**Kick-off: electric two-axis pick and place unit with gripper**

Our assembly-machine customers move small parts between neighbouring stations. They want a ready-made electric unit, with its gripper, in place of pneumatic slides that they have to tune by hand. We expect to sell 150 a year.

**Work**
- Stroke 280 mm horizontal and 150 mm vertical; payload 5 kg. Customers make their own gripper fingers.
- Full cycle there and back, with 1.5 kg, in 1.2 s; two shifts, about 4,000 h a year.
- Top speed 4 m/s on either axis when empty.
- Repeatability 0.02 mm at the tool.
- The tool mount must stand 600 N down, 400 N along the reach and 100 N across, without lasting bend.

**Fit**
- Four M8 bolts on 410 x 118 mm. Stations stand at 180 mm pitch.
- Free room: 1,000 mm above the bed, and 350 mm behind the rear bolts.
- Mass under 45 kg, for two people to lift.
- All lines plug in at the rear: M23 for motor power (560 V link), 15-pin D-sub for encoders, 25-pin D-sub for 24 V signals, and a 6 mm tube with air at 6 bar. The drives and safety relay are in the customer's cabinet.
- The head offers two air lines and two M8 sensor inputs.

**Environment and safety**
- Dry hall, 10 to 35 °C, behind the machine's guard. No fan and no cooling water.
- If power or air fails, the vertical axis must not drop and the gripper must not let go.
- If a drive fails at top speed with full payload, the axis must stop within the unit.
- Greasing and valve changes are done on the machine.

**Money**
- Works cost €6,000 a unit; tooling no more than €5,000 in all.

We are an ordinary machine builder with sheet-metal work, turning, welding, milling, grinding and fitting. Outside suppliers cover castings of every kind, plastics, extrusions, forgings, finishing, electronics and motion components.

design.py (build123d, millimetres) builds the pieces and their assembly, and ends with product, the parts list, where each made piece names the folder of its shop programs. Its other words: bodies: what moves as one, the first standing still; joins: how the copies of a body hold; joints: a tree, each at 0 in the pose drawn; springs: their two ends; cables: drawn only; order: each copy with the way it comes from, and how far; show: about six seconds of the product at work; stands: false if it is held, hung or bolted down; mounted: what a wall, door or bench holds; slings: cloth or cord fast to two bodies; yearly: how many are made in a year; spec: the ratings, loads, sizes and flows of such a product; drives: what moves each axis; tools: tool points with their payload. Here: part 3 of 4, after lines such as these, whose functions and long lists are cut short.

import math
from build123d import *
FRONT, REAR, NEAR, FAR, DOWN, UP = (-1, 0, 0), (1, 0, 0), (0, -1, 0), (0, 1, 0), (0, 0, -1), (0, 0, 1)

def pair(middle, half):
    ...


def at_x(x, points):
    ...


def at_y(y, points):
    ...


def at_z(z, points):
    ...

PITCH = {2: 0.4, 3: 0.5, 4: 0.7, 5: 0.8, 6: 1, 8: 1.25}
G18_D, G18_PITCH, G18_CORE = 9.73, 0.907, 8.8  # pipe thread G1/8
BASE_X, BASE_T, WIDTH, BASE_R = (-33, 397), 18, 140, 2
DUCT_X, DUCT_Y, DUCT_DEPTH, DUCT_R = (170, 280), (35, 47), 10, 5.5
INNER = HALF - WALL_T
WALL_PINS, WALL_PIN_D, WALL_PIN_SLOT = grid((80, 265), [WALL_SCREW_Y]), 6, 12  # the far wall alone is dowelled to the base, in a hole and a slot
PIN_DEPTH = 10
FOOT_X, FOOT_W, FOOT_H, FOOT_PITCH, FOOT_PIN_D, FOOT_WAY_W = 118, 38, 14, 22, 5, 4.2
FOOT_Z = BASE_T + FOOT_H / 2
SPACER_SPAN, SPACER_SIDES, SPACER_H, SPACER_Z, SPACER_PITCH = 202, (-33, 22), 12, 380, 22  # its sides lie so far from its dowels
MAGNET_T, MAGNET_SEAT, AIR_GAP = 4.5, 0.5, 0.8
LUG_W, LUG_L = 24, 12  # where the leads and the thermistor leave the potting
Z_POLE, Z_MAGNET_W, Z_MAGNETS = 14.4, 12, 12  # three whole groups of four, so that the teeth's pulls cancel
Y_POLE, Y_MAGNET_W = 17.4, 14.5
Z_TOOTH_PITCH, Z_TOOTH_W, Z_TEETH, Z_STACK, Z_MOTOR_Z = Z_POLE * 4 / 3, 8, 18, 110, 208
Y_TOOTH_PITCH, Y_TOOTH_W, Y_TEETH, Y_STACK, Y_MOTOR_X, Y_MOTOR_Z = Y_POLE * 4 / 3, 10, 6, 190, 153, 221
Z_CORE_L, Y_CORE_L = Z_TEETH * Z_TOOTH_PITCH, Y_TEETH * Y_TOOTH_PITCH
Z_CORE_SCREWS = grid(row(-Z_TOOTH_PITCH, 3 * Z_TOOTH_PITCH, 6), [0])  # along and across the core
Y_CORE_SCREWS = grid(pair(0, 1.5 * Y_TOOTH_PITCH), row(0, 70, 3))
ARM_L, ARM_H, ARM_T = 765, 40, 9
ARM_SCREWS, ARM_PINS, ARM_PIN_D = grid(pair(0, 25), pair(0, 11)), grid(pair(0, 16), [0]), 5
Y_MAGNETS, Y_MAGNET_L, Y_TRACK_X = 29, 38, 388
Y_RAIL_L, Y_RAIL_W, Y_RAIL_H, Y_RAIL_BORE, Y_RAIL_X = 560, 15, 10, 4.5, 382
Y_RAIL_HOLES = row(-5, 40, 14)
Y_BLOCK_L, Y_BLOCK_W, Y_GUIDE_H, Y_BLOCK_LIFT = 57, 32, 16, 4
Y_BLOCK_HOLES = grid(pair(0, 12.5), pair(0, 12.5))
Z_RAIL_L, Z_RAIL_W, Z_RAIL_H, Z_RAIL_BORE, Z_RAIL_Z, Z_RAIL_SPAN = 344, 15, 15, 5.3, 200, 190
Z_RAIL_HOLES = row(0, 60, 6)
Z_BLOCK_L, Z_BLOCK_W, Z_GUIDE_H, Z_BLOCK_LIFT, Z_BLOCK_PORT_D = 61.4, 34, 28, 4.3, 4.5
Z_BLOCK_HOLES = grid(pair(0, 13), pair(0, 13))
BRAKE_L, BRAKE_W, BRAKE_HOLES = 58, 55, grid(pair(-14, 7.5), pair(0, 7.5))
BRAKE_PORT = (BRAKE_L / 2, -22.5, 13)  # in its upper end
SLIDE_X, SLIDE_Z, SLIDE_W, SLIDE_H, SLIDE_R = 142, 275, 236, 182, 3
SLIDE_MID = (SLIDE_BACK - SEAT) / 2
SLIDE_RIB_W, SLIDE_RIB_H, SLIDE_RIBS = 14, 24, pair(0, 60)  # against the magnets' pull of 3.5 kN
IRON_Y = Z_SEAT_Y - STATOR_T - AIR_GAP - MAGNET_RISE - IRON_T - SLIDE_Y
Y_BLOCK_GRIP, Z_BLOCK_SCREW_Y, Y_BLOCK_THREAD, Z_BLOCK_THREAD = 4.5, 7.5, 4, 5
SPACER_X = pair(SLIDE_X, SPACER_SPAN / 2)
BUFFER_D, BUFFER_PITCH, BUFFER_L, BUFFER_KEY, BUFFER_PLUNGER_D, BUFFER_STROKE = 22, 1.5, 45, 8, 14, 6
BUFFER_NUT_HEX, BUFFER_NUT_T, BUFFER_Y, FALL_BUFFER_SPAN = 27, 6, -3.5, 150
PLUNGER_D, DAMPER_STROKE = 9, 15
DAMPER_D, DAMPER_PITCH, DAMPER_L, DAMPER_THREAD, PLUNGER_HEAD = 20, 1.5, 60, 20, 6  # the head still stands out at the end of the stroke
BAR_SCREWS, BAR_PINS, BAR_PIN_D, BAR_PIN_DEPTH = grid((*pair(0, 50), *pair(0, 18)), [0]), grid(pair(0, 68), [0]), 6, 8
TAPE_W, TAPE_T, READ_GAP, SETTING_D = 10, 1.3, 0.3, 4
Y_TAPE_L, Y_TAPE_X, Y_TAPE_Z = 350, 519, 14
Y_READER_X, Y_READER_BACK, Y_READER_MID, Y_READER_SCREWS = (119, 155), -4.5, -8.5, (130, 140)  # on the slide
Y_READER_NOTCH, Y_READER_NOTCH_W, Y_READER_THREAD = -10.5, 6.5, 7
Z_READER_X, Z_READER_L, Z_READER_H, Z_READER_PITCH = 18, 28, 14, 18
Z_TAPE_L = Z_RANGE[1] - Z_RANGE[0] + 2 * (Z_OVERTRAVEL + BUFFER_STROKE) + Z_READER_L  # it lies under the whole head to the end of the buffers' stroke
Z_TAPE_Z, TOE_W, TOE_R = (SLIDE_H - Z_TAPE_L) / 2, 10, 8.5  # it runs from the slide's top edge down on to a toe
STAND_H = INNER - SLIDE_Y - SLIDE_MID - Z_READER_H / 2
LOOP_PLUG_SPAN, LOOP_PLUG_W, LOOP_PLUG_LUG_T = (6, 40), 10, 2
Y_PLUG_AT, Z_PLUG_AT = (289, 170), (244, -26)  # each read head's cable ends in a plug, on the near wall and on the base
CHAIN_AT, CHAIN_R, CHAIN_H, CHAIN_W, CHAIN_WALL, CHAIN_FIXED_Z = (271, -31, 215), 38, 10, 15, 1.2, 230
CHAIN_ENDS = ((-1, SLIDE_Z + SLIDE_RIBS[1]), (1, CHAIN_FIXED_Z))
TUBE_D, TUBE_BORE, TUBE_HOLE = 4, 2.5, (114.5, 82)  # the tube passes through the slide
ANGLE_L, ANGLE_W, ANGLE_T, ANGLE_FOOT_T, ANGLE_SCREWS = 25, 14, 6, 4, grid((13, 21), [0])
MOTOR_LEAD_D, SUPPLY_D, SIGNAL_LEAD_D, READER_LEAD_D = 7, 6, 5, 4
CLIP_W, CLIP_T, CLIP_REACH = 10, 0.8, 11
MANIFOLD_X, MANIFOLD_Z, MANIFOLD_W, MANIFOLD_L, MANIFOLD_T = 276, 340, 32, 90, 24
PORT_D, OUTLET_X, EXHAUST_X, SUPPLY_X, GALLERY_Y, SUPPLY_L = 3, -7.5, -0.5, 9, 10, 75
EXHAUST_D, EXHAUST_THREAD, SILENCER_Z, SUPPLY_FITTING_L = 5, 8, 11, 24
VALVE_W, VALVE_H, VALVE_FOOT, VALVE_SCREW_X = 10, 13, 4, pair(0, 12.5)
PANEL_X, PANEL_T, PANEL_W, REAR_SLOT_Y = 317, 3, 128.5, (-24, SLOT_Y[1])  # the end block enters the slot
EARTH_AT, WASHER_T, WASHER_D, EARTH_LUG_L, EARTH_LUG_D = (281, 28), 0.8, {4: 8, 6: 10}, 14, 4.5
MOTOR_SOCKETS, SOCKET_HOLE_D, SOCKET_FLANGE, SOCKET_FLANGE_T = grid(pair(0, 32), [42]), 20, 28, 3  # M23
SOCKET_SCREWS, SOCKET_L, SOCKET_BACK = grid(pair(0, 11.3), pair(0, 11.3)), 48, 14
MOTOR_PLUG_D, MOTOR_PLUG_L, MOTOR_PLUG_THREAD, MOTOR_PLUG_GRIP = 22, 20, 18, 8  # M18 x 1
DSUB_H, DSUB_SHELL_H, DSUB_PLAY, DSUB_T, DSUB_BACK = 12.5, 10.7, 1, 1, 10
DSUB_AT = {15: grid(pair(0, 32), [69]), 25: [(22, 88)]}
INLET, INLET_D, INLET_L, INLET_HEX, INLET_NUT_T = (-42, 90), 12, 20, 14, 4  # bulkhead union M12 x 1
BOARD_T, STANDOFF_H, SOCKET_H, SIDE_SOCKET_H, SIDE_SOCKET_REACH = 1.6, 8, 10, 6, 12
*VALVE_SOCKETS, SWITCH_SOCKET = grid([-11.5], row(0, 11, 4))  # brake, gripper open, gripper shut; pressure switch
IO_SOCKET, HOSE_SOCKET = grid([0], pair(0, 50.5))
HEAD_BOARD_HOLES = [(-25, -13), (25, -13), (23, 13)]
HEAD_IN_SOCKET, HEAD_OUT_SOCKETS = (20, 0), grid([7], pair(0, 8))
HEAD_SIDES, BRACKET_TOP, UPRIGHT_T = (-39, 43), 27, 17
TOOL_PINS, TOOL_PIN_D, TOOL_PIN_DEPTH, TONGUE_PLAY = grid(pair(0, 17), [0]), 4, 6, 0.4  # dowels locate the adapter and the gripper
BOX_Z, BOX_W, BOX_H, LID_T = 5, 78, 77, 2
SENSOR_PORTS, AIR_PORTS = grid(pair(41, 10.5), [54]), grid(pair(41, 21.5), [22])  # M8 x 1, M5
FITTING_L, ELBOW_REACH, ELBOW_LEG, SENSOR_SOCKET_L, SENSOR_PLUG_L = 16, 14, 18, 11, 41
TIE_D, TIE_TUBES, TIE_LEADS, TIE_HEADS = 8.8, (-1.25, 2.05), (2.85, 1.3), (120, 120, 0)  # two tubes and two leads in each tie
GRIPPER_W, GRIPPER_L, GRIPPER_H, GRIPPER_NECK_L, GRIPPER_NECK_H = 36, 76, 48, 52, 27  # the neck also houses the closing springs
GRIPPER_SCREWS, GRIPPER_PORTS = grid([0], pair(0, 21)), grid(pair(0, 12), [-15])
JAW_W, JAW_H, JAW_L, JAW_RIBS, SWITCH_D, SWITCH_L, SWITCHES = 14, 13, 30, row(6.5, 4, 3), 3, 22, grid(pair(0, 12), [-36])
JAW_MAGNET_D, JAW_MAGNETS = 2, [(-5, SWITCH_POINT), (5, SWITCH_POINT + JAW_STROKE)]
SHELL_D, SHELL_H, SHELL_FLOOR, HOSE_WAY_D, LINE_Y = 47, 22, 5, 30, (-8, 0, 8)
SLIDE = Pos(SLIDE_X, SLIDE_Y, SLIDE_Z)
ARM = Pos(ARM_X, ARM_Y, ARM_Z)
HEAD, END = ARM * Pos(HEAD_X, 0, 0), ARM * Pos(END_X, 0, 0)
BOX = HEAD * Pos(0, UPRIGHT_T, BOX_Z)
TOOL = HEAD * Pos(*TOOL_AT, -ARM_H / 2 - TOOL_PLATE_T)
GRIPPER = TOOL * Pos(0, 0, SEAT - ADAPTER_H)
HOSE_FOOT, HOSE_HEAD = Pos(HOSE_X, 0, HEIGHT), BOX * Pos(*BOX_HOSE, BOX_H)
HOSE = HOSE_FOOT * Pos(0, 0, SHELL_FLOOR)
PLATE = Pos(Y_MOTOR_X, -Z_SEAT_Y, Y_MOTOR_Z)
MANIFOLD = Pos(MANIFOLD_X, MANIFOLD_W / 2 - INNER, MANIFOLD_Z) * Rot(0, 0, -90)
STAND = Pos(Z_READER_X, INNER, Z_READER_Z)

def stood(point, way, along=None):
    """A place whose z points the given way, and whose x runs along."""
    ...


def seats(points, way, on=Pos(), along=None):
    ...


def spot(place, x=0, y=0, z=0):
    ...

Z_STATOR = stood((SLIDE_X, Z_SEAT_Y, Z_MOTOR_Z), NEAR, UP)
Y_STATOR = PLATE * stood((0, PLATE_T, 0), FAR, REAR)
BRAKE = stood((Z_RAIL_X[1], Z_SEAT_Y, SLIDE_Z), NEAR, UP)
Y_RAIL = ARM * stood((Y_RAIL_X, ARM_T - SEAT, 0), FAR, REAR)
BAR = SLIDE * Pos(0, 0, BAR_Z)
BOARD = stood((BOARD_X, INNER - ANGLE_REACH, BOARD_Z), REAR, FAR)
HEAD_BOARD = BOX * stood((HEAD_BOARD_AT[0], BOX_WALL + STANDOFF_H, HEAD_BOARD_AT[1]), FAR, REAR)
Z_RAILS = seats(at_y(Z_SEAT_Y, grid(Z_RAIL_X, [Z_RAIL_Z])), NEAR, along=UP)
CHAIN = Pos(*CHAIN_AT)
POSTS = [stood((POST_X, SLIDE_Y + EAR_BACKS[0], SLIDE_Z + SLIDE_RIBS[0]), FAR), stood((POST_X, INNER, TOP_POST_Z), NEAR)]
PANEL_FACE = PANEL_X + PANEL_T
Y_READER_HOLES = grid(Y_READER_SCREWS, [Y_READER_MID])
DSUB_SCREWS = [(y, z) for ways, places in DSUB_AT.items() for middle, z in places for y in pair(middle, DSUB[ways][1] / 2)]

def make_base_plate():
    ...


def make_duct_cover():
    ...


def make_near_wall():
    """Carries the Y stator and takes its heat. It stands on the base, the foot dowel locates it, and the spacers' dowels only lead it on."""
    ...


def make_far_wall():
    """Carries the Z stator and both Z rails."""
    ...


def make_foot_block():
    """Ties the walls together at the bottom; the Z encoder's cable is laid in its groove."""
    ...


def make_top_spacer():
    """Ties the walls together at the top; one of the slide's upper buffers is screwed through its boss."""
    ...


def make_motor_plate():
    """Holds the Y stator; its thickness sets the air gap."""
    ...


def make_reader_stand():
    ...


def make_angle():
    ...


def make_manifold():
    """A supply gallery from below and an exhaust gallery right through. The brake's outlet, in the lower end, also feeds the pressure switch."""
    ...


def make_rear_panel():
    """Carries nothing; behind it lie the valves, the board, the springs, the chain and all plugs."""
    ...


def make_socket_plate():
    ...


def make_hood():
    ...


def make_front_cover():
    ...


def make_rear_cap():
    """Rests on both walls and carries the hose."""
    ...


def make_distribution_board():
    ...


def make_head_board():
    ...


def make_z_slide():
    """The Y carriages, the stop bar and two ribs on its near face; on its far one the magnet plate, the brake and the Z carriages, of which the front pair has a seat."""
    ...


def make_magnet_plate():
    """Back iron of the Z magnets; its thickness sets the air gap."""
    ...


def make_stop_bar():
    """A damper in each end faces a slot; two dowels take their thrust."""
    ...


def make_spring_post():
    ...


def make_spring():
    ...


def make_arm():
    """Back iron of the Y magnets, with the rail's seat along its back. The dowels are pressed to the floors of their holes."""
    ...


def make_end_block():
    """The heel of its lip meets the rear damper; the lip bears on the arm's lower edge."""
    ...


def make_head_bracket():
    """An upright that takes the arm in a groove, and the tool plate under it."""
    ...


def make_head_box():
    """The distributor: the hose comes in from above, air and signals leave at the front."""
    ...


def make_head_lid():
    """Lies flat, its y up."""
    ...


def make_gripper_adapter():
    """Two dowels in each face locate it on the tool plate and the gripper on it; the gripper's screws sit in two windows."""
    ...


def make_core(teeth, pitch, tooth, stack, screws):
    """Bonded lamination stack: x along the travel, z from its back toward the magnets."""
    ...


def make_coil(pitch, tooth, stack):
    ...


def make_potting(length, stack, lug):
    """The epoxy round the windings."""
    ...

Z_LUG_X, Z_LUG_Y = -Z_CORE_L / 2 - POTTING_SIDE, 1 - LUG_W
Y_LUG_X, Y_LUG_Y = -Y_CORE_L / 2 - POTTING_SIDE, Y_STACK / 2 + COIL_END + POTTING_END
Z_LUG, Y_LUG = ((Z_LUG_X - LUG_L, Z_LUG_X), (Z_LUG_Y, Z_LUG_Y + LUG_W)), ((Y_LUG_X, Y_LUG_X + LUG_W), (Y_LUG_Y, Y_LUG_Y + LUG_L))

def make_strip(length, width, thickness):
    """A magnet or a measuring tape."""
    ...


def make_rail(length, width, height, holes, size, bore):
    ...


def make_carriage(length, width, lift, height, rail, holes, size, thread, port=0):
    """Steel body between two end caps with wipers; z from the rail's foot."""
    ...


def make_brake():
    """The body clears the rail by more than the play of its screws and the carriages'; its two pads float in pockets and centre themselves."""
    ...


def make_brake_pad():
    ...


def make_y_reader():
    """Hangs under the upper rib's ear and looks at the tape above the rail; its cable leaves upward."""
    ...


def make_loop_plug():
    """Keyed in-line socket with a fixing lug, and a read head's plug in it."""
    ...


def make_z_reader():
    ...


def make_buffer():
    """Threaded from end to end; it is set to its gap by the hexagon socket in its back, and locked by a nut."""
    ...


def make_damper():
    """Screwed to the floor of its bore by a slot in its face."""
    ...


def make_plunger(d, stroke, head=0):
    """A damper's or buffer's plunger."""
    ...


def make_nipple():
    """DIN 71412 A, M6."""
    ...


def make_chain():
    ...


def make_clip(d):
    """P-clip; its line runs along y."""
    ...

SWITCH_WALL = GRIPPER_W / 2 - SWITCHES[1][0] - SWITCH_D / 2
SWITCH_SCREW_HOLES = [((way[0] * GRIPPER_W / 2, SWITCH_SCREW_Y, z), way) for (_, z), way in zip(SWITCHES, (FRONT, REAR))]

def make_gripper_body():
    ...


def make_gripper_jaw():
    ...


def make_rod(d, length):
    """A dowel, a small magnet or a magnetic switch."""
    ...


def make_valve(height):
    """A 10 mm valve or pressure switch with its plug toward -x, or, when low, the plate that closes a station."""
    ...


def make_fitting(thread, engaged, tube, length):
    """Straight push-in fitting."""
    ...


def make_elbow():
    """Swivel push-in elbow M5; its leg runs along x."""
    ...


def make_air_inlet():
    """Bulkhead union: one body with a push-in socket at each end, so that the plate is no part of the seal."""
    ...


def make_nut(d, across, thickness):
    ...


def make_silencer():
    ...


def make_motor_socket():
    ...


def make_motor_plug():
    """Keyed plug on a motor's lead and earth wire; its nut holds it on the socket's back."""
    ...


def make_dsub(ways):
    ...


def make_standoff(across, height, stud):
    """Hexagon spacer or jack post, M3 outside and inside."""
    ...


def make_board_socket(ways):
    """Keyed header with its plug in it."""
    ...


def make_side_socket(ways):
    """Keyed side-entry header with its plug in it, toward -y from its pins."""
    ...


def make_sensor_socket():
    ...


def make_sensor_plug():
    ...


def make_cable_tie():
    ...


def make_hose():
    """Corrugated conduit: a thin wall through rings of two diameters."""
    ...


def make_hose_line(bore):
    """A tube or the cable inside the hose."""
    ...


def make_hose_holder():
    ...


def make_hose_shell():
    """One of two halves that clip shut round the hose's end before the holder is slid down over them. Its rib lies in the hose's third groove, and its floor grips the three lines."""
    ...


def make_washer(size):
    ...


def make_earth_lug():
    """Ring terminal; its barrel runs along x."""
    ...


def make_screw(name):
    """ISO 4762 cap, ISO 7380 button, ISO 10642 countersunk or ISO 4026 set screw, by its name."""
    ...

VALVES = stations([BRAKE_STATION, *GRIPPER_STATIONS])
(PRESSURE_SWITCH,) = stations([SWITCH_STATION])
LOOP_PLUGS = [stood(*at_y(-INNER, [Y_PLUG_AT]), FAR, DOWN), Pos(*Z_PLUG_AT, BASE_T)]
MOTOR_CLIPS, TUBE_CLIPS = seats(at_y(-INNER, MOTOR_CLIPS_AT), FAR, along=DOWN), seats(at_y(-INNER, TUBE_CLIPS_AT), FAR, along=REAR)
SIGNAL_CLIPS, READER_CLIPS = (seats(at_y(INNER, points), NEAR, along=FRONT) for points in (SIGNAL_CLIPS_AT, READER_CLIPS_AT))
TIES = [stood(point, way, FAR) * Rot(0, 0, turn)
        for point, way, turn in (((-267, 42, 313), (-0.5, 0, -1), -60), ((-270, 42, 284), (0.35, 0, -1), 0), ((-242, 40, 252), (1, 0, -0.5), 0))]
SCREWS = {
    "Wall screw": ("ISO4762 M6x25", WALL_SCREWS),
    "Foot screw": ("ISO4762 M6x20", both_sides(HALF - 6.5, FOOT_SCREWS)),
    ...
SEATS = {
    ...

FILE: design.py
    "Motor plug": seats(at_x(PANEL_FACE - SOCKET_BACK, MOTOR_SOCKETS), FRONT, along=FAR),
    "Encoder socket": seats(at_x(PANEL_FACE, DSUB_AT[15]), REAR, along=FAR),
    "Signal socket": seats(at_x(PANEL_FACE, DSUB_AT[25]), REAR, along=FAR),
    "Jack post": seats(at_x(PANEL_FACE + DSUB_T, DSUB_SCREWS), REAR, along=UP),
    "Head board spacer": seats(at_z(-STANDOFF_H, HEAD_BOARD_HOLES), UP, HEAD_BOARD, FAR),
    "Valve plug": seats(at_z(BOARD_T, VALVE_SOCKETS), UP, BOARD, REAR),
    "Signal plug": seats(at_z(BOARD_T, [IO_SOCKET]), UP, BOARD, REAR),
    "Hose foot plug": seats(at_z(BOARD_T, [HOSE_SOCKET]), UP, BOARD, FRONT),
    "Switch plug": seats(at_z(BOARD_T, [SWITCH_SOCKET]), UP, BOARD, REAR),
    "Hose plug": seats(at_z(BOARD_T, [HEAD_IN_SOCKET]), UP, HEAD_BOARD, REAR),
    "Channel plug": seats(at_z(BOARD_T, HEAD_OUT_SOCKETS), UP, HEAD_BOARD, REAR),
    "Sensor socket": seats(at_x(HEAD_SIDES[0], SENSOR_PORTS), FRONT, BOX),
    "Sensor plug": seats(at_x(HEAD_SIDES[0] - SENSOR_SOCKET_L, SENSOR_PORTS), FRONT, BOX),
    "Jaw switch": seats(at_y(GRIPPER_L / 2 - SWITCH_L, SWITCHES), FAR, GRIPPER),
    "Jaw magnet": seats(at_z(JAW_H - GRIPPER_H, JAW_MAGNETS), DOWN, GRIPPER),
    "Hose shell": [end * Rot(0, 0, turn) for end in (HOSE_FOOT, HOSE_HEAD) for turn in (0, 180)],
    "Cable tie": [tie * Rot(0, 0, turn) for tie, turn in zip(TIES, TIE_HEADS)],
} | {name: places for name, (_, places) in SCREWS.items()}

SUPPLY_FITTING = MANIFOLD * stood((SUPPLY_X, GALLERY_Y, -MANIFOLD_L / 2), DOWN)
BRAKE_FITTING = BRAKE * stood(BRAKE_PORT, REAR, UP)
AIR_INLET = stood((PANEL_FACE, *INLET), REAR, UP)


def fitted(name, piece=None):
    piece = piece or make_screw(SCREWS[name][0])
    return [seat * piece for seat in SEATS[name]]


if __name__ == "__main__":
    spacer, post, jaw = make_top_spacer(), make_spring_post(), make_gripper_jaw()
    holder, tube, buffer = make_hose_holder(), make_hose_line(TUBE_BORE), make_buffer()
    z_rail = make_rail(Z_RAIL_L, Z_RAIL_W, Z_RAIL_H, Z_RAIL_HOLES, 4, Z_RAIL_BORE)
    fitting, valve = make_fitting(5, 4, TUBE_D, FITTING_L), make_valve(VALVE_H)
    assembly = Compound(children=[
        Pos() * make_base_plate(),  # Base plate-1
        Pos(0, -INNER, 0) * make_near_wall(),  # Near wall-1
        Pos(0, INNER, 0) * make_far_wall(),  # Far wall-1
        Pos(FOOT_X, 0, FOOT_Z) * make_foot_block(),  # Foot block-1
        *[Pos(x, 0, SPACER_Z) * spacer for x in SPACER_X],  # Top spacer
        Pos() * make_hood(),  # Hood-1
        Pos() * make_front_cover(),  # Front cover-1
        Pos() * make_rear_cap(),  # Rear cap-1
        stood((PANEL_X, 0, 0), REAR, FAR) * make_rear_panel(),  # Rear panel-1
        stood((PANEL_X, 0, 0), REAR, FAR) * make_socket_plate(),  # Socket plate-1

        Pos(0, 0, BASE_T) * make_duct_cover(),  # Duct cover-1
        *fitted("Wall dowel", make_rod(WALL_PIN_D, 2 * PIN_DEPTH)),  # Wall dowel
        *fitted("Foot dowel", make_rod(FOOT_PIN_D, 2 * PIN_DEPTH)),  # Foot dowel
        *fitted("Spacer dowel", make_rod(FOOT_PIN_D, 2 * PIN_DEPTH)),  # Spacer dowel
        *fitted("Fall buffer", buffer),  # Fall buffer
        *fitted("Buffer", buffer),  # Buffer
        *fitted("Buffer plunger", make_plunger(BUFFER_PLUNGER_D, BUFFER_STROKE)),  # Buffer plunger
        *fitted("Buffer nut", make_nut(BUFFER_D, BUFFER_NUT_HEX, BUFFER_NUT_T)),  # Buffer nut
        *fitted("Earth lock washer", make_washer(4)),  # Earth lock washer
        *fitted("Wall lock washer", make_washer(6)),  # Wall lock washer
        *fitted("Earth lug", make_earth_lug()),  # Earth lug
        Z_STATOR * make_core(Z_TEETH, Z_TOOTH_PITCH, Z_TOOTH_W, Z_STACK, Z_CORE_SCREWS),  # Z stator core-1
        Z_STATOR * make_potting(Z_CORE_L, Z_STACK, Z_LUG),  # Z stator potting-1
        *fitted("Z coil", make_coil(Z_TOOTH_PITCH, Z_TOOTH_W, Z_STACK)),  # Z coil
        *[seat * z_rail for seat in Z_RAILS],  # Z rail
        STAND * make_reader_stand(),  # Reader stand-1
        STAND * Pos(0, -STAND_H, 0) * make_z_reader(),  # Z read head-1
        PLATE * make_motor_plate(),  # Motor plate-1
        Y_STATOR * make_core(Y_TEETH, Y_TOOTH_PITCH, Y_TOOTH_W, Y_STACK, Y_CORE_SCREWS),  # Y stator core-1
        Y_STATOR * make_potting(Y_CORE_L, Y_STACK, Y_LUG),  # Y stator potting-1
        *fitted("Y coil", make_coil(Y_TOOTH_PITCH, Y_TOOTH_W, Y_STACK)),  # Y coil
        MANIFOLD * make_manifold(),  # Manifold-1
        *fitted("Valve", valve),  # Valve
        VALVES[2] * valve,  # Grip valve-1
        PRESSURE_SWITCH * valve,  # Pressure switch-1
        *fitted("Blanking plate", make_valve(VALVE_FOOT)),  # Blanking plate
        *fitted("Outlet fitting", fitting),  # Outlet fitting
        SUPPLY_FITTING * make_fitting(G18_D, 6, SUPPLY_D, SUPPLY_FITTING_L),  # Supply fitting-1
        MANIFOLD * stood((EXHAUST_X, 0, SILENCER_Z), NEAR) * make_silencer(),  # Silencer-1
        AIR_INLET * make_air_inlet(),  # Air inlet-1
        AIR_INLET * Pos(0, 0, -PANEL_T - INLET_NUT_T) * make_nut(INLET_D, INLET_HEX, INLET_NUT_T),  # Inlet nut-1
        *fitted("Motor socket", make_motor_socket()),  # Motor socket
        *fitted("Motor plug", make_motor_plug()),  # Motor plug
        *fitted("Encoder socket", make_dsub(15)),  # Encoder socket
        *fitted("Signal socket", make_dsub(25)),  # Signal socket
        *fitted("Jack post", make_standoff(4.75, 5, 5)),  # Jack post
        BOARD * make_distribution_board(),  # Distribution board-1
        *fitted("Valve plug", make_board_socket(2)),  # Valve plug
        *fitted("Switch plug", make_board_socket(3)),  # Switch plug
        *fitted("Signal plug", make_side_socket(8)),  # Signal plug
        *fitted("Hose foot plug", make_side_socket(4)),  # Hose foot plug
        *fitted("Angle", make_angle()),  # Angle
        CHAIN * make_chain(),  # Energy chain-1
        *fitted("Loop plug", make_loop_plug()),  # Loop plug
        *fitted("Motor lead clip", make_clip(MOTOR_LEAD_D)),  # Motor lead clip
        *fitted("Tube clip", make_clip(SUPPLY_D)),  # Tube clip
        *fitted("Signal lead clip", make_clip(SIGNAL_LEAD_D)),  # Signal lead clip
        *fitted("Reader lead clip", make_clip(READER_LEAD_D)),  # Reader lead clip
        SLIDE * make_z_slide(),  # Z slide-1
        SLIDE * Pos(0, IRON_Y, 0) * make_magnet_plate(),  # Magnet plate-1
        *fitted("Z magnet", make_strip(Z_MAGNET_W, Z_STACK, MAGNET_T)),  # Z magnet
        *fitted("Z carriage", make_carriage(Z_BLOCK_L, Z_BLOCK_W, Z_BLOCK_LIFT, Z_GUIDE_H, (Z_RAIL_W, Z_RAIL_H), Z_BLOCK_HOLES, 4, Z_BLOCK_THREAD, Z_BLOCK_PORT_D)),  # Z carriage
        *fitted("Y carriage", make_carriage(Y_BLOCK_L, Y_BLOCK_W, Y_BLOCK_LIFT, Y_GUIDE_H, (Y_RAIL_W, Y_RAIL_H), Y_BLOCK_HOLES, 3, Y_BLOCK_THREAD)),  # Y carriage
        BRAKE * make_brake(),  # Brake-1
        *fitted("Brake pad", make_brake_pad()),  # Brake pad
        BRAKE_FITTING * fitting,  # Brake fitting-1
        *fitted("Grease nipple", make_nipple()),  # Grease nipple
        SLIDE * stood((-SLIDE_W / 2, SLIDE_MID, Z_TAPE_Z), FRONT, UP) * make_strip(Z_TAPE_L, TAPE_W, TAPE_T),  # Z tape-1
        SLIDE * make_y_reader(),  # Y read head-1
        BAR * make_stop_bar(),  # Stop bar-1
        *fitted("Bar dowel", make_rod(BAR_PIN_D, 2 * BAR_PIN_DEPTH)),  # Bar dowel
        *fitted("Damper", make_damper()),  # Damper
        *fitted("Damper plunger", make_plunger(PLUNGER_D, DAMPER_STROKE, PLUNGER_HEAD)),  # Damper plunger
        *[seat * post for seat in POSTS],  # Spring post
        *fitted("Spring", make_spring()),  # Spring
        *fitted("Elbow", make_elbow()),  # Elbow
        ARM * make_arm(),  # Arm-1
        Y_RAIL * make_rail(Y_RAIL_L, Y_RAIL_W, Y_RAIL_H, Y_RAIL_HOLES, 3, Y_RAIL_BORE),  # Y rail-1
        *fitted("Y magnet", make_strip(Y_MAGNET_W, Y_MAGNET_L, MAGNET_T)),  # Y magnet
        ARM * stood((Y_TAPE_X, ARM_T, Y_TAPE_Z), FAR, REAR) * make_strip(Y_TAPE_L, TAPE_W, TAPE_T),  # Y tape-1
        *fitted("Arm dowel", make_rod(ARM_PIN_D, 12)),  # Arm dowel
        END * make_end_block(),  # End block-1
        HEAD * make_head_bracket(),  # Head bracket-1
        BOX * make_head_box(),  # Head box-1
        BOX * stood((0, BOX_W + LID_T, 0), NEAR, REAR) * make_head_lid(),  # Head lid-1
        HEAD_BOARD * make_head_board(),  # Head board-1
        *fitted("Head board spacer", make_standoff(5, STANDOFF_H, 4)),  # Head board spacer
        *fitted("Hose plug", make_board_socket(4)),  # Hose plug
        *fitted("Channel plug", make_board_socket(3)),  # Channel plug
        *fitted("Head fitting", fitting),  # Head fitting
        *fitted("Sensor socket", make_sensor_socket()),  # Sensor socket
        *fitted("Sensor plug", make_sensor_plug()),  # Sensor plug
        TOOL * make_gripper_adapter(),  # Gripper adapter-1
        *fitted("Tool dowel", make_rod(TOOL_PIN_D, 2 * TOOL_PIN_DEPTH)),  # Tool dowel
        GRIPPER * make_gripper_body(),  # Gripper body-1
        *[GRIPPER * Rot(0, 0, turn) * jaw for turn in (0, 180)],  # Gripper jaw
        *fitted("Jaw switch", make_rod(SWITCH_D, SWITCH_L)),  # Jaw switch
        *fitted("Jaw magnet", make_rod(JAW_MAGNET_D, JAW_MAGNET_D)),  # Jaw magnet
        *fitted("Cable tie", make_cable_tie()),  # Cable tie
        *[seat * holder for seat in (HOSE_FOOT, HOSE_HEAD)],  # Hose holder
        *fitted("Hose shell", make_hose_shell()),  # Hose shell
        HOSE * make_hose(),  # Hose-1
        *[HOSE * Pos(0, y, 0) * tube for y in LINE_Y[::2]],  # Hose tube
        HOSE * make_hose_line(0),  # Hose cable-1
        *fitted("Wall screw"),  # Wall screw
        *fitted("Foot screw"),  # Foot screw
        *fitted("Spacer screw"),  # Spacer screw
        *fitted("Z stator screw"),  # Z stator screw
        *fitted("Z rail screw"),  # Z rail screw
        *fitted("Y stator screw"),  # Y stator screw
        *fitted("Motor plate screw"),  # Motor plate screw
        *fitted("Stand screw"),  # Stand screw
        *fitted("Reader screw"),  # Reader screw
        *fitted("Manifold screw"),  # Manifold screw
        *fitted("Gallery plug"),  # Gallery plug
        *fitted("Valve screw"),  # Valve screw
        *fitted("Board screw"),  # Board screw
        *fitted("Panel screw"),  # Panel screw
        *fitted("Socket screw"),  # Socket screw
        *fitted("Earth screw"),  # Earth screw
        *fitted("Cover screw"),  # Cover screw
        *fitted("Holder screw"),  # Holder screw
        *fitted("Post screw"),  # Post screw
        *fitted("Duct screw"),  # Duct screw
        *fitted("Clip screw"),  # Clip screw
        *fitted("Angle screw"),  # Angle screw
        *fitted("Chain screw"),  # Chain screw
        *fitted("Y reader screw"),  # Y reader screw
        *fitted("Loop plug screw"),  # Loop plug screw
        *fitted("Z carriage screw"),  # Z carriage screw
        *fitted("Y carriage screw"),  # Y carriage screw
        *fitted("Magnet plate screw"),  # Magnet plate screw
        *fitted("Stop bar screw"),  # Stop bar screw
        *fitted("Y rail screw"),  # Y rail screw
        *fitted("End block screw"),  # End block screw
        *fitted("Bracket screw"),  # Bracket screw
        *fitted("Box screw"),  # Box screw
        *fitted("Head board screw"),  # Head board screw
        *fitted("Lid screw"),  # Lid screw
        *fitted("Adapter screw"),  # Adapter screw
        *fitted("Switch screw"),  # Switch screw
        *fitted("Gripper screw"),  # Gripper screw
    ])


# ---------------------------------------------------------------- product

def every(name, which=slice(None)):
    return [f"{name}-{k + 1}" for k in range(len(SEATS[name]))][which]


def ones(*names):
    return [f"{name}-1" for name in names]


def made(name, material, finish):
    return {name: {"folder": name.lower().replace(" ", "_"), "material": material, "finish": finish}}


def bought(name, material, finish, grams, *threads):
    return {"bought": name, "material": material, "finish": finish, "grams": grams} | ({"threads": list(threads)} if threads else {})


def male(d, start, end, pitch=None):
    return {"male": True, "d": d, "pitch": pitch or PITCH[d], "from": [0, 0, start], "to": [0, 0, end]}


def females(points, way, d, depth, pitch=None):
    return [{"male": False, "d": d, "pitch": pitch or PITCH[d], "from": list(p), "to": list(Vector(p) - Vector(way) * depth)} for p in points]


def put(copies, way=None, travel=40):
    return {"put": [copies] if isinstance(copies, str) else copies} | ({"from": list(way), "travel": travel} if way else {})


def group(name, way, travel, *steps):
    return [{"group": name, "steps": list(steps)}, put(f"@{name}", way, travel)]


def on(body, *stations):
    """Points of a cable's way on one body; a station is a point, or a point and the way the cable runs there."""
    return [(body, *(station if len(station) == 2 else (station, None))) for station in stations]


def leaves(place, *at, way=UP):
    return spot(place, *at), tuple(Vector(spot(place, *way)) - place.position)


def enters(place, *at, way=DOWN):
    return leaves(place, *at, way=way)


def lead(d, finish, *legs):
    stations = [station for leg in legs for station in leg]
    points = [Vector(point) for _, point, _ in stations]
    between = lambda k: (points[k] - points[k - 1]).normalized() + (points[k + 1] - points[k]).normalized()
    ways = [(Vector(way) if way else between(k)).normalized() for k, (*_, way) in enumerate(stations)]
    return {"d": d, "finish": finish, "through": [[body, [round(v, 2) for v in point], [round(v, 3) for v in way]] for (body, *_), point, way in zip(stations, points, ways)]}


AL, SHEET, STEEL, LAMINATIONS = "aluminium 6061-T6", "aluminium 5052-H32", "bearing steel 100Cr6", "electrical steel M400-50A"
CLEAR_AL, BLACK_AL, CHAMPAGNE, DARK = "aluminium", "#252527 anodised aluminium", "#c2ae8b anodised aluminium", "#4a4a4e paint"
BLACK, BLUE, WHITE, BRIGHT = "black plastic", "#3f66c4 plastic", "white plastic", "#d2d2d8 nickel"
Z_MOTOR = "iron-core linear motor, primary part, 500 N, 560 V 6 A, 20 A peak, with thermistor"
Y_MOTOR = "iron-core linear motor, primary part, 150 N, 560 V 3 A, 10 A peak, with thermistor"
Z_GUIDE, Y_GUIDE = "linear ball guide HGH15CA, greased from above through an O-ring, rail 344 long", "miniature linear ball guide MLG15, self-lubricating, rail 560 long"
BRAKE_UNIT = "rail brake for 15 mm rail, spring closed, opens at 4 bar, 400 N"
READ_HEAD = "absolute linear encoder read head, 5 V, SSI with 1 V sine and cosine, gap 0.1 to 0.6"
GRIPPER_UNIT = "parallel gripper with a double-acting pneumatic cylinder and closing springs, size 64, 6 mm, 125 N a jaw at 6 bar and 45 N without air"
HOLDER_UNIT = "conduit holder NW36 with two clip-together shells and strain relief"
DAMPER_UNIT = "hydraulic emergency shock absorber M20 x 1.5, 15 mm stroke, 150 J, to 5 m/s, with a blue tip"
BUFFER_UNIT = "hydraulic emergency shock absorber M22 x 1.5, short type, 6 mm stroke, 70 J, to 5 m/s"
BUFFER = bought(BUFFER_UNIT, "stainless steel 303", "steel", 105, male(BUFFER_D, 0, -BUFFER_L, BUFFER_PITCH))
M5_FITTING = bought("push-in fitting M5 for 4 mm tube", "brass C360", "#26262c plastic", 4, male(5, 0, -4))

pieces = (
    made("Base plate", AL, BLACK_AL) | made("Near wall", AL, CHAMPAGNE) | made("Far wall", AL, CHAMPAGNE)
    | made("Foot block", AL, CLEAR_AL) | made("Top spacer", "aluminium 7075-T6", CLEAR_AL) | made("Motor plate", AL, CLEAR_AL)
    | made("Hood", "aluminium A356", DARK) | made("Front cover", AL, DARK) | made("Rear cap", AL, DARK) | made("Rear panel", SHEET, BLACK_AL)
    | made("Reader stand", AL, CLEAR_AL) | made("Manifold", AL, CLEAR_AL) | made("Angle", AL, CLEAR_AL)
    | made("Socket plate", SHEET, BLACK_AL) | made("Duct cover", SHEET, CLEAR_AL)
    | made("Distribution board", "FR4", "green plastic") | made("Head board", "FR4", "green plastic")
    | made("Z slide", AL, CLEAR_AL) | made("Magnet plate", "mild steel S235", "zinc steel") | made("Stop bar", AL, CLEAR_AL)
    | made("Spring post", "alloy steel 42CrMo4", "zinc steel") | made("Spring", "spring steel", "phosphated steel")
    | made("Arm", "steel C45", BRIGHT) | made("End block", AL, CLEAR_AL) | made("Head bracket", AL, CLEAR_AL)
    | made("Head box", AL, CLEAR_AL) | made("Head lid", SHEET, CLEAR_AL) | made("Gripper adapter", AL, BLACK_AL)
    | {name: {"bought": standard, "finish": "blackened steel" if name in ("Foot screw", "Adapter screw", "Gripper screw") else "zinc steel"} for name, (standard, _) in SCREWS.items()}
    | {
        "Wall dowel": {"bought": "ISO2338 6x20"},
        "Foot dowel": {"bought": "ISO2338 5x20"},
        "Spacer dowel": bought("hardened dowel pin ISO 8734 5 x 20", STEEL, "steel", 3),
        "Bar dowel": {"bought": "ISO2338 6x16"},
        "Arm dowel": bought("hardened dowel pin ISO 8734 5 x 12", STEEL, "steel", 1.8),
        "Tool dowel": {"bought": "ISO2338 4x12"},
        "Wall lock washer": bought("serrated safety washer S 6", "spring steel", "zinc steel", 0.3),
        "Earth lock washer": bought("serrated lock washer DIN 6798 A 4.3", "spring steel", "zinc steel", 0.2),
        "Earth lug": bought("ring terminal M4 for 1.5 mm2", "copper", "nickel", 0.8),
        "Z stator core": bought(Z_MOTOR, LAMINATIONS, "steel", 4200, *females(at_z(0, Z_CORE_SCREWS), DOWN, 5, 13)),
        "Z coil": bought(Z_MOTOR, "copper", "copper", 115),
        "Z stator potting": bought(Z_MOTOR, "bakelite", BLACK, 160),
        "Y stator core": bought(Y_MOTOR, LAMINATIONS, "steel", 2970, *females(at_z(0, Y_CORE_SCREWS), DOWN, 5, 13)),
        "Y coil": bought(Y_MOTOR, "copper", "copper", 245),
        "Y stator potting": bought(Y_MOTOR, "bakelite", BLACK, 85),
        "Z magnet": bought("neodymium magnet N42SH 110 x 12 x 4.5, nickel plated", "sintered steel", "nickel", 45),
        "Y magnet": bought("neodymium magnet N42SH 38 x 14.5 x 4.5, nickel plated", "sintered steel", BRIGHT, 18.6),
        "Z rail": bought(Z_GUIDE, STEEL, "steel", 500),
        "Z carriage": bought(Z_GUIDE, STEEL, "steel", 180, *females(at_z(Z_GUIDE_H, Z_BLOCK_HOLES), UP, 4, Z_BLOCK_THREAD)),
        "Y rail": bought(Y_GUIDE, STEEL, "steel", 600),
        "Y carriage": bought(Y_GUIDE, STEEL, "steel", 93, *females(at_z(Y_GUIDE_H, Y_BLOCK_HOLES), UP, 3, Y_BLOCK_THREAD)),
        "Brake": bought(BRAKE_UNIT, "steel C45", "blackened steel", 330,
                        *females(at_z(Z_GUIDE_H, BRAKE_HOLES), UP, 4, Z_BLOCK_THREAD), *females([BRAKE_PORT], REAR, 5, 5)),
        "Brake pad": bought(BRAKE_UNIT, "tool steel O1", "steel", 10),
        "Z tape": bought(f"absolute magnetic scale tape, 2 mm poles, {Z_TAPE_L:g} long", "stainless steel 430", "blackened steel", 11),
        "Y tape": bought("absolute magnetic scale tape, 2 mm poles, 350 long", "stainless steel 430", "blackened steel", 20),
        "Z read head": bought(READ_HEAD, "zinc", "zinc steel", 18),
        "Y read head": bought(READ_HEAD, "zinc", "zinc steel", 30, *females(at_z(SLIDE_RIBS[1] - SLIDE_RIB_W / 2, Y_READER_HOLES), UP, 3, Y_READER_THREAD)),
        "Loop plug": bought("shielded in-line plug and socket, 12 poles, with fixing lug", "PBT-GF30", BLACK, 5),
        "Energy chain": bought("one-piece band energy chain 10 x 15, bend radius 38, with strain relief at both ends", "PA6", BLACK, 20) | {"flexible": True},
        "Motor lead clip": bought("P-clip for 7 mm", "PA6", BLACK, 0.6),
        "Tube clip": bought("P-clip for 6 mm", "PA6", BLACK, 0.5),
        "Signal lead clip": bought("P-clip for 5 mm", "PA6", BLACK, 0.5),
        "Reader lead clip": bought("P-clip for 4 mm", "PA6", BLACK, 0.4),
        "Grease nipple": bought("grease nipple DIN 71412 A M6", "free-cutting steel 11SMnPb30", "zinc steel", 2.5, male(6, 0, -5.5)),
        "Buffer": BUFFER,
        "Fall buffer": BUFFER,
        "Buffer plunger": bought(BUFFER_UNIT, "stainless steel 420", "steel", 13),
        "Buffer nut": bought("lock nut M22 x 1.5, 27 across, for a shock absorber", "stainless steel 303", "steel", 12,
                             *females([(0, 0, 0)], DOWN, BUFFER_D, BUFFER_NUT_T, BUFFER_PITCH)),
        "Damper": bought(DAMPER_UNIT, "stainless steel 303", "steel", 110, male(DAMPER_D, 0, -DAMPER_THREAD, DAMPER_PITCH)),
        "Damper plunger": bought(DAMPER_UNIT, "stainless steel 420", BLUE, 14),
        "Valve": bought("3/2 solenoid valve, normally closed, 10 mm, 24 V 1 W, with plug", "PBT-GF30", BLACK, 10),
        "Grip valve": bought("3/2 solenoid valve, normally open, 10 mm, 24 V 1 W, with plug", "PBT-GF30", BLACK, 10),
        "Pressure switch": bought("pressure switch for a 10 mm sub-base, 24 V PNP, on above 4.5 bar, with plug", "PBT-GF30", BLACK, 8),
        "Blanking plate": bought("blanking plate with seal for 10 mm valve", "PBT-GF30", BLACK, 2),
        "Outlet fitting": M5_FITTING,
        "Brake fitting": M5_FITTING,
        "Head fitting": M5_FITTING,
        "Elbow": bought("push-in elbow M5 for 4 mm tube", "PBT-GF30", "#26262c plastic", 4, male(5, 0, -4)),
        "Supply fitting": bought("push-in fitting G1/8 with sealing ring and non-return valve, for 6 mm tube", "brass C360", "nickel", 12, male(G18_D, 0, -6, G18_PITCH)),
        "Air inlet": bought("push-in bulkhead union M12 x 1 for 6 mm tube", "brass C360", "nickel", 20, male(INLET_D, 0, -INLET_L, 1)),
        "Inlet nut": bought("nut M12 x 1, 14 across, for a bulkhead union", "brass C360", "nickel", 2, *females([(0, 0, 0)], DOWN, INLET_D, INLET_NUT_T, 1)),
        "Silencer": bought("silencer M5", "sintered bronze", "bronze", 3, male(5, 0, -4)),
        "Motor socket": bought("M23 flange socket, 8 poles, 630 V 30 A, with a plug face on its back", "brass C360", "nickel", 75,
                               male(MOTOR_PLUG_THREAD, -SOCKET_BACK, MOTOR_PLUG_GRIP + 1 - SOCKET_BACK, 1)),
        "Motor plug": bought("keyed cable plug with nut M18 x 1, 8 poles, 630 V 30 A", "brass C360", "nickel", 25, *females([(0, 0, -MOTOR_PLUG_GRIP)], DOWN, MOTOR_PLUG_THREAD, MOTOR_PLUG_GRIP, 1)),
        "Encoder socket": bought("D-sub socket, 15 poles", "steel DC01", "nickel", 8),
        "Signal socket": bought("D-sub socket, 25 poles", "steel DC01", "nickel", 12),
        "Jack post": bought("D-sub jack post M3", "brass C360", "nickel", 1, male(3, 0, -5)),
        "Head board spacer": bought("hexagon spacer M3 x 8, male and female", "brass C360", "nickel", 1.2, male(3, 0, -4), *females([(0, 0, STANDOFF_H)], UP, 3, STANDOFF_H - 1.5)),
        "Valve plug": bought("JST XH header and plug, 2 ways", "PA6", WHITE, 0.5),
        "Channel plug": bought("JST XH header and plug, 3 ways", "PA6", WHITE, 0.6),
        "Hose plug": bought("JST XH header and plug, 4 ways", "PA6", WHITE, 0.8),
        "Switch plug": bought("JST XH header and plug, 3 ways", "PA6", WHITE, 0.6),
        "Hose foot plug": bought("JST XH side-entry header and plug, 4 ways", "PA6", WHITE, 0.9),
        "Signal plug": bought("JST XH side-entry header and plug, 8 ways", "PA6", WHITE, 1.6),
        "Sensor socket": bought("M8 panel socket, 3 poles", "brass C360", "nickel", 6, male(8, 0, -8, 1), male(8, SENSOR_SOCKET_L + 5, SENSOR_SOCKET_L, 1)),
        "Sensor plug": bought("M8 cable plug, 3 poles", "PA6", BLACK, 7, *females([(0, 0, 0)], DOWN, 8, 6, 1)),
        "Gripper body": bought(GRIPPER_UNIT, "aluminium 7075-T6", "#b39a6b anodised aluminium", 260,
                               *females(at_z(0, GRIPPER_SCREWS), UP, 4, 10), *females(at_x(-GRIPPER_W / 2, GRIPPER_PORTS), FRONT, 5, 5),
                               *(thread for mouth, way in SWITCH_SCREW_HOLES for thread in females([mouth], way, 2, SWITCH_WALL))),
        "Gripper jaw": bought(GRIPPER_UNIT, "case-hardening steel 16MnCr5", "#5a5d63 steel", 40),
        "Jaw magnet": bought(GRIPPER_UNIT, "sintered steel", "nickel", 0.05),
        "Jaw switch": bought("magnetic switch, 24 V PNP, for a 3 mm bore", "PA6", BLACK, 0.4),
        "Cable tie": bought("cable tie 2.5 mm", "PA6", BLACK, 0.2),
        "Hose holder": bought(HOLDER_UNIT, "PA6-GF30", "#333335 plastic", 50),
        "Hose shell": bought(HOLDER_UNIT, "PA6-GF30", BLACK, 9),
        "Hose": bought("corrugated conduit NW36", "PA6", BLACK, 150) | {"flexible": True},
        "Hose tube": bought("air tube 4 x 2.5", "TPU", BLUE, 10) | {"flexible": True},
        "Hose cable": bought("flexing cable 4 x 0.25 mm2", "TPU", "black rubber", 25) | {"flexible": True},
    }
)

slide_copies = [
    *ones("Z slide", "Magnet plate", "Brake", "Brake fitting", "Z tape", "Y read head", "Stop bar", "Spring post", "Post screw", "Angle"),
    *every("Angle screw")[:2], *every("Chain screw")[:2],
    *(copy for name in ("Z magnet", "Z carriage", "Y carriage", "Brake pad", "Grease nipple", "Bar dowel", "Damper", "Damper plunger", "Z carriage screw", "Y carriage screw",
                        "Y reader screw", "Magnet plate screw", "Stop bar screw") for copy in every(name)),
]
arm_copies = [
    *ones("Arm", "Y rail", "Y tape", "End block", "Head bracket", "Head box", "Head lid", "Head board", "Hose plug", "Gripper adapter", "Gripper body"),
    "Hose holder-2", *every("Hose shell")[2:], *every("Elbow")[1:], *every("Holder screw")[4:],
    *(copy for name in ("Y magnet", "Arm dowel", "Tool dowel", "Head board spacer", "Channel plug", "Head fitting", "Sensor socket", "Sensor plug", "Jaw switch", "Cable tie", "Y rail screw",
                        "End block screw", "Bracket screw", "Box screw", "Head board screw", "Lid screw", "Adapter screw", "Switch screw", "Gripper screw") for copy in every(name)),
]
hose_lines, holders = ["Hose tube-1", "Hose tube-2", "Hose cable-1"], ["Hose holder-1", "Hose holder-2"]
board_plugs = [*every("Valve plug"), *ones("Switch plug", "Signal plug", "Hose foot plug")]

joins = [
    *([dowel, "Far wall-1", "press"] for dowel in every("Wall dowel")),
    *([dowel, "Foot block-1", "press"] for dowel in every("Foot dowel")),
    *([dowel, f"Top spacer-{k % 2 + 1}", "press"] for k, dowel in enumerate(every("Spacer dowel"))),
    *([dowel, "Z slide-1", "press"] for dowel in every("Bar dowel")),
    *([dowel, "Arm-1", "press"] for dowel in every("Arm dowel")),
    *([dowel, "Gripper adapter-1", "press"] for dowel in every("Tool dowel")),
    *([magnet, "Magnet plate-1", "glue"] for magnet in every("Z magnet")),
    *([magnet, "Arm-1", "glue"] for magnet in every("Y magnet")),
    ["Z tape-1", "Z slide-1", "glue"], ["Y tape-1", "Arm-1", "glue"],
    *([plug, "Distribution board-1", "solder"] for plug in board_plugs),
    *([plug, "Head board-1", "solder"] for plug in [*every("Channel plug"), "Hose plug-1"]),
    *([line, shell, "clamp"] for line in ["Hose-1", *hose_lines] for shell in every("Hose shell")),
]

order = [
    put("Base plate-1"),
    *group("far wall", UP, 40, put("Far wall-1"), put(every("Wall dowel"), DOWN)),
    put(every("Wall lock washer")[1::2], DOWN),
    put(every("Wall screw")[1::2], DOWN),
    *group("Z stator", NEAR, 40, put(["Z stator core-1", "Z stator potting-1", *every("Z coil")])),
    put(every("Z stator screw"), FAR),
    put(["Duct cover-1", "Earth lock washer-2"], NEAR),
    put("Earth lug-2", NEAR),
    put("Earth screw-2", NEAR),
    put("Loop plug-2", UP),
    put([*every("Duct screw"), "Loop plug screw-2"], UP),
    put(["Z rail-1", "Z rail-2", "Reader stand-1", "Signal lead clip-1", "Spring post-2", *every("Angle")[2:]], NEAR),
    put([*every("Z rail screw"), *every("Stand screw"), *every("Angle screw")[4:], "Clip screw-4", "Post screw-2"], NEAR, 60),
    put(every("Z carriage")[::2], UP, 220),
    put(["Brake-1", *every("Brake pad")], UP, 160),
    put("Brake fitting-1", UP),
    put(every("Z carriage")[1::2], UP, 100),
    # Here and at the near wall a jig lowers the group against the magnets' pull.
    *group("slide", NEAR, 60,
           put("Arm-1"),
           put(every("Arm dowel")[:2], FAR),
           put(every("Arm dowel")[2:], NEAR),
           put("Y rail-1", FAR),
           put(every("Y rail screw"), FAR),
           # North and south in turn; a probe checks the row before the glue sets.
           put(every("Y magnet"), NEAR),
           put("Y tape-1", FAR),
           put(every("Y carriage"), REAR, 450),
           # The carriages are tightened while their rail holds them in line.
           *group("slide plate", FAR, 40, put("Z slide-1"), put(every("Bar dowel"), NEAR), put(every("Grease nipple")[::2], FRONT), put(every("Grease nipple")[1::2], REAR)),
           put(every("Y carriage screw"), FAR),
           *group("Z magnets", FAR, 40, put("Magnet plate-1"), put(every("Z magnet"), FAR)),
           put(every("Magnet plate screw"), NEAR),
           put("Z tape-1", FRONT),
           put(["Y read head-1", "Spring post-1"], FAR),
           put(every("Y reader screw"), UP),
           put("Post screw-1", FAR, 60)),
    # The front carriages are pushed against the front side of their seat, which sets Y square to Z.
    put(every("Z carriage screw"), NEAR),
    *group("stop bar", NEAR, 40, put("Stop bar-1"), put(["Damper-1", "Damper plunger-1"], FRONT, 70), put(["Damper-2", "Damper plunger-2"], REAR, 70)),
    put("Angle-1", NEAR),
    put(every("Stop bar screw") + every("Angle screw")[:2], NEAR),
    put("Z read head-1", FRONT),
    put(every("Reader screw"), NEAR),
    # The read head's lead is drawn taut, away from the tape, as it is clipped.
    put("Reader lead clip-1", NEAR),
    put("Clip screw-5", NEAR),
    # Each pair of buffers is screwed in until both plungers touch the slide, held at its overtravel, and is then locked.
    put(every("Fall buffer") + every("Buffer plunger")[2:], DOWN, 60),
    put(every("Buffer nut")[2:], UP, 50),
    *group("foot", NEAR, 40, put("Foot block-1"), put("Foot dowel-1", NEAR), put("Foot dowel-2", FAR)),
    *(step for k in (1, 2) for step in group(f"spacer {k}", NEAR, 80, put(f"Top spacer-{k}"), put(f"Spacer dowel-{k}", NEAR), put(f"Spacer dowel-{k + 2}", FAR))),
    put(every("Foot screw")[2:] + every("Spacer screw")[4:], FAR),
    put(every("Spring"), REAR),
    put("Energy chain-1", NEAR),
    put(every("Chain screw")[:2], FRONT),
    *group("near wall", NEAR, 60,
           put("Near wall-1"),
           *group("Y stator", FAR, 40,
                  put(["Y stator core-1", "Y stator potting-1", *every("Y coil")]),
                  put("Motor plate-1", NEAR),
                  put(every("Y stator screw"), NEAR)),
           put(every("Motor plate screw"), FAR, 50),
           *group("valves", FAR, 40,
                  put("Manifold-1"),
                  put("Gallery plug-1", DOWN),
                  put("Gallery plug-2", UP),
                  put(["Supply fitting-1", "Outlet fitting-1"], DOWN),
                  put([*every("Valve"), "Grip valve-1", "Pressure switch-1", *every("Blanking plate")], REAR),
                  put(every("Valve screw"), REAR),
                  put("Silencer-1", FRONT)),
           put(every("Manifold screw"), FAR, 50),
           put(["Outlet fitting-2", "Elbow-1", "Angle-2", "Loop plug-1", "Tube clip-1", *every("Motor lead clip"), "Earth lock washer-1"], FAR),
           put("Earth lug-1", FAR),
           put([*every("Angle screw")[2:4], *every("Clip screw")[:3], "Loop plug screw-1", "Earth screw-1"], FAR)),
    put(every("Foot screw")[:2] + every("Spacer screw")[:4], NEAR),
    put(every("Wall lock washer")[::2], DOWN),
    put(every("Wall screw")[::2], DOWN),
    put(every("Buffer") + every("Buffer plunger")[:2], UP, 60),
    put(every("Buffer nut")[:2], UP),
    put(every("Chain screw")[2:], REAR),
    *group("board", REAR, 40, put("Distribution board-1"), put(board_plugs, REAR)),
    put(every("Board screw"), REAR),
    # The socket plate comes with its short leads on. The motors' plugs are screwed to it before it goes on; the others are reached through the open rear.
    *group("sockets", REAR, 40,
           put("Socket plate-1"),
           put([*every("Motor socket"), *every("Encoder socket"), "Signal socket-1", "Air inlet-1"], REAR),
           put(every("Socket screw") + every("Jack post"), REAR, 60),
           put(["Inlet nut-1", *every("Motor plug")], FRONT)),
    put(every("Earth lock washer")[2:6], REAR),
    put(every("Panel screw")[:4], REAR),
    put("End block-1", NEAR),
    put(every("End block screw"), NEAR),
    put("Head bracket-1", FAR),
    put(every("Bracket screw"), FAR),
    *group("head", FAR, 40,
           put("Head box-1"),
           put(every("Head board spacer"), FAR, 80),
           *group("head board", FAR, 80, put("Head board-1"), put([*every("Channel plug"), "Hose plug-1"], FAR)),
           put(every("Head board screw"), FAR, 80),
           put(every("Head fitting")[:2] + every("Sensor socket"), FRONT),
           {"put": every("Head fitting")[2:], "path": [[8, 0, 0], [0, 80, 0]]}),
    put(every("Box screw"), FAR, 90),

    *group("gripper", DOWN, 40,
           put(["Gripper body-1", "Gripper jaw-1", "Gripper jaw-2", *every("Jaw magnet")]),
           put(every("Jaw switch"), FAR),
           put("Switch screw-1", FRONT),
           put("Switch screw-2", REAR),
           put(every("Elbow")[1:], FRONT),
           *group("adapter", UP, 40, put("Gripper adapter-1"), put(every("Tool dowel")[:2], UP), put(every("Tool dowel")[2:], DOWN)),
           put(every("Gripper screw"), UP, 60)),
    put(every("Adapter screw"), DOWN, 90),
    put("Front cover-1", FRONT, 80),
    put("Hood-1", UP, 310),
    put("Rear cap-1", UP),
    put(every("Cover screw")[:5], NEAR),
    put(every("Cover screw")[5:], FAR),
    # The hose is made up on the bench. Its lines' ends drop through the cap and into the head, and are plugged in before the panel and the lid go on.
    *group("hose", UP, 40,
           put("Hose-1"),
           {"put": hose_lines, "in_place": "threaded"},
           put(holders, DOWN),
           *(put(every("Hose shell")[k::2], way) | {"aside": {holder: [0, 0, SHELL_H + 1] for holder in holders}} for k, way in enumerate((REAR, FRONT)))),
    put(every("Holder screw"), UP),
    {"put": ["Rear panel-1"], "path": [[10, 0, 0], [0, 0, 230]]},
    put(every("Earth lock washer")[6:], REAR),
    put(every("Panel screw")[4:], REAR),
    put("Head lid-1", FAR),
    put(every("Lid screw"), FAR),
    put(every("Sensor plug"), FRONT),
    {"put": every("Cable tie"), "in_place": "tied"},
]

# Supply and signals. The two servo drives, the safety relay, the buffered 24 V supply and the stop button stand in the customer's cabinet.
#   560 V link, Z drive   6 A, 20 A peak   far M23 socket     -> plug -> duct in the base -> Z stator: U, V, W, earth and thermistor
#   560 V link, Y drive   3 A, 10 A peak   near M23 socket    -> plug -> Y stator: U, V, W, earth and thermistor
#   protective earth                       both M23 sockets   -> each to a lug with its own screw on its wall -> base, plates and covers by their screws
#   5 V from the Z drive  0.15 A           far D-sub 15       -> plug on the base -> Z read head on its stand
#   5 V from the Y drive  0.15 A           near D-sub 15      -> plug on the near wall -> chain -> Y read head
#   24 V, three outputs   42 mA each       D-sub 25           -> distribution board J1.1, 2, 3 -> J2 brake valve, J3 opening valve, J4 grip valve
#   24 V, sensors         0.07 A           D-sub 25           -> self-resetting 0.5 A fuse -> J6 pressure switch; J5 -> hose -> head board -> two M8 sockets -> jaw switches
#   air, 6 bar                             inlet -> non-return valve -> manifold -> brake valve -> chain -> brake; the other two valves -> hose -> gripper
# The stop button and the guard's doors give a safe stop 1: both drives brake at peak force, in 0.1 s at most and never later than the move itself would have.
# After 0.15 s the safety relay cuts the 24 V of the brake valve, which vents the brake, so that its springs hold the slide at rest.
# The drives hold their places while the brake closes; the relay's second delayed output cuts their torque 0.4 s after the stop.
# When the mains fail, the drives brake and hold in the same way on the energy of their link. Dampers and buffers meet only an axis whose drive has failed.
# They stop it from 4 m/s with the full payload and the motor still pushing; above that speed the drives trip.
# The Z drive is enabled for travel only while the pressure switch reports the brake open. Both scales are absolute, so it carries the slide before the brake opens.
# Without current the grip valve is open and the opening valve vents, and the non-return valve keeps the air: the gripper stays shut when 24 V or air fails.
# If that air is lost as well, the gripper's springs keep its jaws shut.
# The slots are open and the arm moves at 4 m/s: the unit works behind the machine's guard.
POWER, SIGNAL, EARTH = "orange rubber", "grey rubber", "green and yellow rubber"
BLACK_LEAD, BLUE_TUBE = "black rubber", "#7fa0dc plastic"
y_motor_plug, z_motor_plug = SEATS["Motor plug"]
y_dsub, z_dsub = SEATS["Encoder socket"]
grip_elbow, near_elbow, far_elbow = SEATS["Elbow"]
y_plug, z_plug = ([leaves(plug, x, 0, (LOOP_PLUG_W + 3) / 2, way=REAR) for x in LOOP_PLUG_SPAN] for plug in LOOP_PLUGS)
foot_ends = [leaves(HOSE_FOOT, 0, y, 0) for y in LINE_Y]
head_ends = [enters(HOSE_HEAD, 0, y, 0) for y in LINE_Y]


def clipped(clips, d, way):
    return [(tuple(Vector(spot(clip, CLIP_REACH, 0, d / 2 + CLIP_T + 0.1)) + Vector(way) * end), way) for clip in clips for end in pair(0, CLIP_W / 2)]


def chained(y):
    """A line's way from the chain's moving end to its fixed one."""
    r, (moving, fixed) = CHAIN_R + 0.5, (z - CHAIN_AT[2] + ANGLE_W / 2 for _, z in CHAIN_ENDS)
    return (on("slide", *(leaves(CHAIN, -r, y, z, way=DOWN) for z in (moving, moving - ANGLE_W)))
            + on("frame", leaves(CHAIN, -r, y, 0, way=DOWN), leaves(CHAIN, 0, y, -r, way=REAR), leaves(CHAIN, r, y, 0), leaves(CHAIN, r, y, fixed)))


def over_arm(source, plug, x, y, z):
    """A flat lead from the manifold, across above the arm at height z, and down the board at y."""
    start, end = leaves(source, -10, 0, VALVE_H - 2.5, way=FRONT), enters(plug, 0, 0, SOCKET_H)
    rise = [((min(x, start[0][0]), -23.5, start[0][2] + 8), UP)] if start[0][2] < z - 15 else []
    return lead(1.5, BLACK_LEAD, on("frame", start, *rise, ((x, -8, z), FAR), ((x, y - 8, z), FAR), ((x, y, z - 8), DOWN), ((315, y, end[0][2] + 9), DOWN), end))


def tied(x, y, ties=TIES):
    return [leaves(tie, x, y, 0) for tie in ties]


cables = [
    # Motors and earth
    lead(MOTOR_LEAD_D, POWER, on("frame", leaves(Z_STATOR, Z_LUG_X - LUG_L / 2, Z_LUG_Y, 18, way=NEAR), *(((x, sum(DUCT_Y) / 2, 12), REAR) for x in (200, 248)),
                                 ((270.5, 36, 26.5), (0.5, -0.3, 0.85)), enters(z_motor_plug, -2, 0, MOTOR_PLUG_L - MOTOR_PLUG_GRIP))),
    lead(MOTOR_LEAD_D, POWER, on("frame", leaves(Y_STATOR, Y_LUG_X + LUG_W / 2, Y_LUG_Y + LUG_L, 16, way=FAR), ((110, -38, 54), (1, -0.3, -1)), ((140, -45, 37), (1, -0.2, -0.5)), *clipped(MOTOR_CLIPS, MOTOR_LEAD_D, REAR),
                                 enters(y_motor_plug, 2, 0, MOTOR_PLUG_L - MOTOR_PLUG_GRIP))),
    *(lead(2.5, EARTH, on("frame", leaves(plug, side * 6, -3, MOTOR_PLUG_L - MOTOR_PLUG_GRIP), ((268, side * 42, 43), FRONT), ((258, side * 46, 35.5), (0, side, -1.6)),
                          enters(lug, EARTH_LUG_L, 0, EARTH_LUG_D / 2, way=FRONT)))
      for side, plug, lug in zip((-1, 1), SEATS["Motor plug"], SEATS["Earth lug"])),
    # Encoders
    lead(READER_LEAD_D, SIGNAL, on("frame", enters(STAND, -1, -STAND_H - Z_READER_H / 2, -Z_READER_L / 2), *clipped(READER_CLIPS, READER_LEAD_D, DOWN),
                                   *(((13, y, 23), NEAR) for y in (31, 1)), ((40, Z_PLUG_AT[1], 25), REAR),
                                   *(((x, Z_PLUG_AT[1], FOOT_Z + 2), REAR) for x in pair(FOOT_X, FOOT_W / 2)), z_plug[0])),
    lead(4, SIGNAL, on("frame", z_plug[1], ((297, -13, 24.5), FAR), ((298, 4, 37), (0, 0.4, 1)), ((295, 19, 58), (0.1, 0.8, 1)), leaves(z_dsub, 0, 0, -DSUB_BACK))),
    lead(4, SIGNAL, on("slide", leaves(SLIDE, (SLIDE_W + Y_READER_NOTCH_W) / 2, Y_READER_MID + 0.5, SLIDE_RIBS[1] - SLIDE_RIB_W / 2), ((263.3, 4, 342), UP),
                       ((262.5, -9, 355), (-0.1, -1, 0)), ((246, -33.6, 355), FRONT)),
         chained(-2.6), on("frame", ((298, -41, 252), (-1, -0.63, 0)), ((286.5, -48, 238), DOWN), y_plug[0])),
    lead(4, SIGNAL, on("frame", y_plug[1], ((289, -53, 95), DOWN), (294, -42, 73), leaves(y_dsub, 0, 0, -DSUB_BACK))),
    # Valves and sensors
    lead(SIGNAL_LEAD_D, SIGNAL, on("frame", enters(SEATS["Signal socket"][0], 0, 0, -DSUB_BACK), ((294, 23, 105), UP), *clipped(SIGNAL_CLIPS, SIGNAL_LEAD_D, UP),
                                   enters(SEATS["Signal plug"][0], 0, -SIDE_SOCKET_REACH, SIDE_SOCKET_H / 2, way=FAR))),
    *(over_arm(source, plug, *way) for source, plug, way in zip([*VALVES, PRESSURE_SWITCH], SEATS["Valve plug"] + SEATS["Switch plug"],
                                                                 ((307, 29, 340), (315, 26, 356.5), (310.5, 23, 350), (315, 19.5, 334)))),
    lead(4, BLACK_LEAD, on("frame", leaves(SEATS["Hose foot plug"][0], 0, -SIDE_SOCKET_REACH, SIDE_SOCKET_H / 2, way=NEAR), (298, 17, 377), foot_ends[1])),
    lead(4, BLACK_LEAD, on("arm", head_ends[1], ((-171, 48, 353), (0.5, 0.5, -0.8)), ((-153, 50, 341), (0.8, -0.6, -0.15)), enters(SEATS["Hose plug"][0], 0, 0, SOCKET_H))),
    *(lead(2, BLACK_LEAD, on("arm", leaves(plug, 0, 0, SOCKET_H), (via, FRONT), leaves(socket, 0, 0, -8)))
      for plug, via, socket in zip(SEATS["Channel plug"], ((-170, 40, 353), (-182, 54, 340)), SEATS["Sensor socket"])),
